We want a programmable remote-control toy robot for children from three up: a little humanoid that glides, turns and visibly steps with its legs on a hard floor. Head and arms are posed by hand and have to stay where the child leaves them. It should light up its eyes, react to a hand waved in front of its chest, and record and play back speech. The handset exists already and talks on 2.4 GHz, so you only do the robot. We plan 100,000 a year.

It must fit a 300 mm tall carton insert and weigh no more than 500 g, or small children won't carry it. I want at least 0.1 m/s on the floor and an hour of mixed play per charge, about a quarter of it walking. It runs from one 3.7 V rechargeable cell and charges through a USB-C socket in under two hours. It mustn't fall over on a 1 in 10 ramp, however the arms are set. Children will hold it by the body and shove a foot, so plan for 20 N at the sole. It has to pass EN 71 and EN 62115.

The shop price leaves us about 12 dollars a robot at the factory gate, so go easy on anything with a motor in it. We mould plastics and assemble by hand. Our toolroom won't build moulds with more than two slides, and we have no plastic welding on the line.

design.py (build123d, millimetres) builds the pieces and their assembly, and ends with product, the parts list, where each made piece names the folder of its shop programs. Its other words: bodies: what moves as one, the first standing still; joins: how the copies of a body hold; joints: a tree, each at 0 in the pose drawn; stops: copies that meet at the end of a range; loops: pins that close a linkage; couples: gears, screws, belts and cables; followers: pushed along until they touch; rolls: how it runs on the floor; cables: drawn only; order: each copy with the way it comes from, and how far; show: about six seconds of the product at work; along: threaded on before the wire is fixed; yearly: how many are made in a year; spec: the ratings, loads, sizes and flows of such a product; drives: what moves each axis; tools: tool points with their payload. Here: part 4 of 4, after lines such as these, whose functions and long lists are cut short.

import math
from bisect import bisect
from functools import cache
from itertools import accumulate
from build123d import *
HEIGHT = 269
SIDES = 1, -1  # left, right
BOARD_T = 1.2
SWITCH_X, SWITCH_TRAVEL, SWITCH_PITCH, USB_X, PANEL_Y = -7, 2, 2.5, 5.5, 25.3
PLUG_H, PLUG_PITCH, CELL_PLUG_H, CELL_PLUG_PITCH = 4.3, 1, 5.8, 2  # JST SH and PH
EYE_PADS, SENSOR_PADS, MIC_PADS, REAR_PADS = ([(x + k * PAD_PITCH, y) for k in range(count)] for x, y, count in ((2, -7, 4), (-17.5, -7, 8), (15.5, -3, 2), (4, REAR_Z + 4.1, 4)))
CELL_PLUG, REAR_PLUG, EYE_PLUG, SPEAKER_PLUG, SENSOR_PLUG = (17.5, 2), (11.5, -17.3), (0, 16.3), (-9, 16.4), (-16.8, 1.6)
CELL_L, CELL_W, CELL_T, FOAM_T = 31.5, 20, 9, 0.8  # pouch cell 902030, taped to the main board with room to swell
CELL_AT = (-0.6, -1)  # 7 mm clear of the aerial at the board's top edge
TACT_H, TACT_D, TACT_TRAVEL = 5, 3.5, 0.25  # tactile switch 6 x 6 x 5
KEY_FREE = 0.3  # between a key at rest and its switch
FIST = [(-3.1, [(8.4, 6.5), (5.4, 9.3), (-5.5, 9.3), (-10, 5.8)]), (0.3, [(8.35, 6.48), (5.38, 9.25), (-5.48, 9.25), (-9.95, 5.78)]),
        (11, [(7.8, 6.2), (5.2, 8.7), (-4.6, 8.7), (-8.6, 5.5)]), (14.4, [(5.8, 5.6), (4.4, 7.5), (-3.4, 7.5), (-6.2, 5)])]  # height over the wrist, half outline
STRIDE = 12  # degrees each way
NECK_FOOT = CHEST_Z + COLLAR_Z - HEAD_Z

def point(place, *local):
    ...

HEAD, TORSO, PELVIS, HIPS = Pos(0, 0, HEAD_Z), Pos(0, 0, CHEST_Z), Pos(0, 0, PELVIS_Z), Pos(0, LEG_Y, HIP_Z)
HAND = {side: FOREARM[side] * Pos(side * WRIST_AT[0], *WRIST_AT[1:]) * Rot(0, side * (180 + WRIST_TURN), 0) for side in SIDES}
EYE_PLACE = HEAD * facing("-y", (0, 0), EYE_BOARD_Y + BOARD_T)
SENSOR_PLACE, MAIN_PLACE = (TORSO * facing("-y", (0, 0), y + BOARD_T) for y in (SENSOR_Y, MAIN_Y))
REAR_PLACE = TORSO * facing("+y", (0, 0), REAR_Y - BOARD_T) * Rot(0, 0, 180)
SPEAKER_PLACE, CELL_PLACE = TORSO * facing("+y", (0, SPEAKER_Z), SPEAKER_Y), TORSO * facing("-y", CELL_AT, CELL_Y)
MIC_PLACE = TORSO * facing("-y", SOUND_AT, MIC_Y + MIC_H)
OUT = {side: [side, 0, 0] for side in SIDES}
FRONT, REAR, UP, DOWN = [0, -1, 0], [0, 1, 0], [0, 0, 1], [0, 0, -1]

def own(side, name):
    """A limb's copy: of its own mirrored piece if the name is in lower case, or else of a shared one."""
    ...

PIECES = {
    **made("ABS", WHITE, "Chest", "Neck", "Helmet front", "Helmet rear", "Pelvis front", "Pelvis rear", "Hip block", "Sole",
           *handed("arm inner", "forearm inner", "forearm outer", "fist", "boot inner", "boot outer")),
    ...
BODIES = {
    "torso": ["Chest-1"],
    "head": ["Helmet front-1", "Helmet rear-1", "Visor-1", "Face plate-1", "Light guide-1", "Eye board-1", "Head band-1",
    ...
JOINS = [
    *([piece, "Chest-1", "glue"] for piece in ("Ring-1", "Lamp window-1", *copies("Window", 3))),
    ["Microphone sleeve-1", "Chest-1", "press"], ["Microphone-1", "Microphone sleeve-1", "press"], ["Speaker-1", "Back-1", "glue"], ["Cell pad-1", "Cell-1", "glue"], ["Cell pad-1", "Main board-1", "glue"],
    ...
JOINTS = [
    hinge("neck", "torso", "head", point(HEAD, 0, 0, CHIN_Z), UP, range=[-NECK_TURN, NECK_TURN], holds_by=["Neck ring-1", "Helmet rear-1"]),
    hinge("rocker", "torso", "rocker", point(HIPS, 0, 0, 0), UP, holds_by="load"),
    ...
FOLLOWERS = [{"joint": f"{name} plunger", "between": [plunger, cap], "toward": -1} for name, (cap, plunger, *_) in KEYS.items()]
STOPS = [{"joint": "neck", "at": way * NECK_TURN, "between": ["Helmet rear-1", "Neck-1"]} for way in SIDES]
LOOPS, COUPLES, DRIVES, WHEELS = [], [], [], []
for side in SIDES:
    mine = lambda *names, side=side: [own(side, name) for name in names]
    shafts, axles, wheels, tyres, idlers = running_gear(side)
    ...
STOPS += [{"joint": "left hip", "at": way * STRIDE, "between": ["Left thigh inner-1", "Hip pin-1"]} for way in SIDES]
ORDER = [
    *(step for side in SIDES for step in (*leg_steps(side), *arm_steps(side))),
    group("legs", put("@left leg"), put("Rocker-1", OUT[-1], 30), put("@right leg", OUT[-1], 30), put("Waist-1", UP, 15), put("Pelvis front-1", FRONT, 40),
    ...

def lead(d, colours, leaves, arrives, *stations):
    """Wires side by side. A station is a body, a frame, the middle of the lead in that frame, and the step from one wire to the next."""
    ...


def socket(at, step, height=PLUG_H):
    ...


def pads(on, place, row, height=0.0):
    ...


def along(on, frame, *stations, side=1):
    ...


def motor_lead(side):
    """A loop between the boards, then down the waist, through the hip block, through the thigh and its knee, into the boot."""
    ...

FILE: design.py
# Rails: VBUS, 5 V 0.45 A, from the USB-C socket by the rear lead to the charger. CELL, 3.7 V, 0.6 to 1 A walking and 1.9 A at the most, by the cell lead (plug 2 A) and a fuse to the supply
# transistor, which the slide switch gates by the rear lead: off, it cuts the drives. VM, 3.7 V, feeds the motor driver (held to 0.68 A in each motor lead, plugs 1 A) and the
# amplifier (0.4 A, speaker lead). +3V3, 0.1 A, from the regulator, feeds controller, memory and receiver, the eye lamps (eye lead), and infrared, keys, lamp and microphone
# (sensor and microphone leads). The loops between the boards let the back be lifted 30 mm to reach the plugs, and the microphone's loop lets the sensor board lie 45 mm behind it.
# Each lead is soldered on the bench, and its plug passes every hole on its way. The hot melt that relieves each soldered end is left out
CABLES = [
    *motor_lead(1), *motor_lead(-1),
    *lead(1, ("red", "black"), OUT[1], REAR, ("torso", CELL_PLACE, (CELL_L / 2, CELL_PLUG[1] - CELL_AT[1], CELL_T / 2), (0, -CELL_PLUG_PITCH, 0)),
          *along("torso", TORSO, *(((x, y, CELL_PLUG[1]), (0, 0, -CELL_PLUG_PITCH)) for x, y in ((20.5, 13.2), (23.7, 9.3), (24, 2), (22.8, -1.3), (19.8, -2)))),
          socket(CELL_PLUG, (0, -CELL_PLUG_PITCH, 0), CELL_PLUG_H)),
    *lead(0.6, ("red", "yellow", "white", "black"), FRONT, REAR, pads("torso", REAR_PLACE, REAR_PADS),
          *along("torso", TORSO, ((-3.7, 13.5, -16.2), (-1.3, 0, -0.7)), ((5, 13, -19), (-0.3, 0, -0.7)), ((11, 10.3, -22.6), (-0.9, 0, 0)), ((12, 3.5, -23), (-1, 0, 0)), ((12, 0.4, -20), (-1, 0, 0))),
          socket((REAR_PLUG[0] + PLUG_PITCH / 2, REAR_PLUG[1]), (-PLUG_PITCH, 0, 0))),  # five ways with the last one empty, so that it can't be swapped with the eye lead's four
    *lead(0.6, ("white", "red", "green", "blue"), REAR, REAR, pads("head", EYE_PLACE, EYE_PADS),
          *along("head", HEAD, ((5.8, -4, -8), (0.9, 0.5, 0.3)), ((6, 0, -14), (0.2, 0.8, 0)), ((4, 0, -19.3), (0, 0.7, 0)), ((0.9, 0, -22.8), (0, 0.7, 0))),
          *along("torso", HEAD, ((0, 0, NECK_FOOT), (0.5, 0.5, 0))),
          *along("torso", TORSO, ((-0.5, -1.5, 19.5), (0.6, 0, -0.3)), ((-5, -2.3, 16.3), (0.2, 0, -0.7)), ((-13, -2.3, 15.6), (0.1, 0, -0.7)), ((-16.8, -1.6, 11.5), (0.7, 0, 0)),
                 ((-13, -0.6, 7.5), (0, 0, 0.7)), ((-4, -0.2, 8), (-0.3, 0, 0.7)), ((0, -0.1, 13), (-0.9, 0, 0))),
          socket(EYE_PLUG, (-PLUG_PITCH, 0, 0))),
    *lead(0.6, ("red", "black"), [0, -0.7, 0.7], REAR, ("torso", SPEAKER_PLACE, (0, -10, -3.9), (3, 0, 0)),
          *along("torso", TORSO, ((-3.5, 18, 19.4), (1, -0.9, 0)), ((-9.3, 14.5, 20.8), (0.8, -0.4, 0)), ((-10.5, 8, 21.6), (0.9, 0, 0)), ((-10.2, 2.5, 21.5), (0.9, 0, 0)), ((-9.4, 0.3, 18.8), (1, 0, 0))),
          socket(SPEAKER_PLUG, (PLUG_PITCH, 0, 0))),
    *lead(0.6, ("orange", "yellow", "green", "red", "black", "blue", "white", "grey"), REAR, REAR, pads("torso", SENSOR_PLACE, SENSOR_PADS),
          *along("torso", TORSO, ((-9.3, -1.2, -4), (1.5, 0, -0.3)), *((at, (0, 0, -0.9)) for at in ((0, -1.7, 0.3), (7.5, -1.9, 1.2), (10.6, -0.8, 1.4), (10.6, 2.2, 1.5), (7.5, 3.2, 1.6), (-3, 2.6, 1.6), (-10.5, 0.8, 1.6), (-14.6, 0.5, 1.6)))),
          socket(SENSOR_PLUG, (0, -PLUG_PITCH, 0))),
    *lead(0.6, ("red", "black"), REAR, REAR, ("torso", MIC_PLACE, (0, 0, 0.4), (2.2, 0, 0)),
          *along("torso", TORSO, ((11, -9.8, -8.8), (0.3, 0, -0.7)), *((at, (0, 0, -0.7)) for at in ((2, -12.5, -8.8), (-6, -13, -8.8), (-9.3, -12, -8.2), (-9.3, -8.8, -6.6), (-6, -7.8, -6), (5, -8.3, -5.8))), ((14, -8, -3.6), (0.7, 0, -0.4))),
          pads("torso", SENSOR_PLACE, MIC_PADS, BOARD_T)),
]

product = {
    "name": "Programmable remote-control toy robot",
    "yearly": 100000,
    "pieces": PIECES,
    "bodies": BODIES,
    "joins": JOINS,
    "joints": JOINTS,
    "stops": STOPS,
    "loops": LOOPS,
    "couples": COUPLES,
    "followers": FOLLOWERS,
    "tools": [{"on": own(side, "fist"), "at": point(HAND[side], 0, 0, FIST[-1][0]), "payload_kg": 0} for side in SIDES],  # the fists are closed and carry nothing
    "drives": DRIVES,
    "rolls": {"along": FRONT, "wheels": WHEELS},
    "cables": CABLES,
    "order": ORDER,
    "show": [
        {"move": {"switch": SWITCH_TRAVEL}, "seconds": 0.3},
        {"move": {"switch": 0, "power key": KEY_FREE + TACT_TRAVEL}, "seconds": 0.3},
        {"light": True, "move": {"power key": 0, "neck": 30, "right shoulder": 70, "right elbow": 30}, "seconds": 1},
        {"move": {"roll": 25, "left hip": STRIDE, "neck": -30, "right shoulder": -25, "left shoulder": 60, "left elbow": 40}, "seconds": 1},
        {"move": {"roll": 50, "left hip": -STRIDE, "neck": 30, "right shoulder": 70, "left shoulder": -25, "left elbow": 0}, "seconds": 1},
        {"move": {"roll": 75, "left hip": 0, "neck": 0, "right shoulder": 95, "left shoulder": 95, "right elbow": -30, "left elbow": -15}, "seconds": 1},
        {"move": {"roll": 200}, "seconds": 2},
        {"move": {"roll": 0, "right shoulder": 0, "left shoulder": 0, "right elbow": 0, "left elbow": 0}, "seconds": 2.5},
    ],
    "spec": {"size": [None, None, HEIGHT], "grams": 440, "volts": 3.7, "run_hours": 1},
}
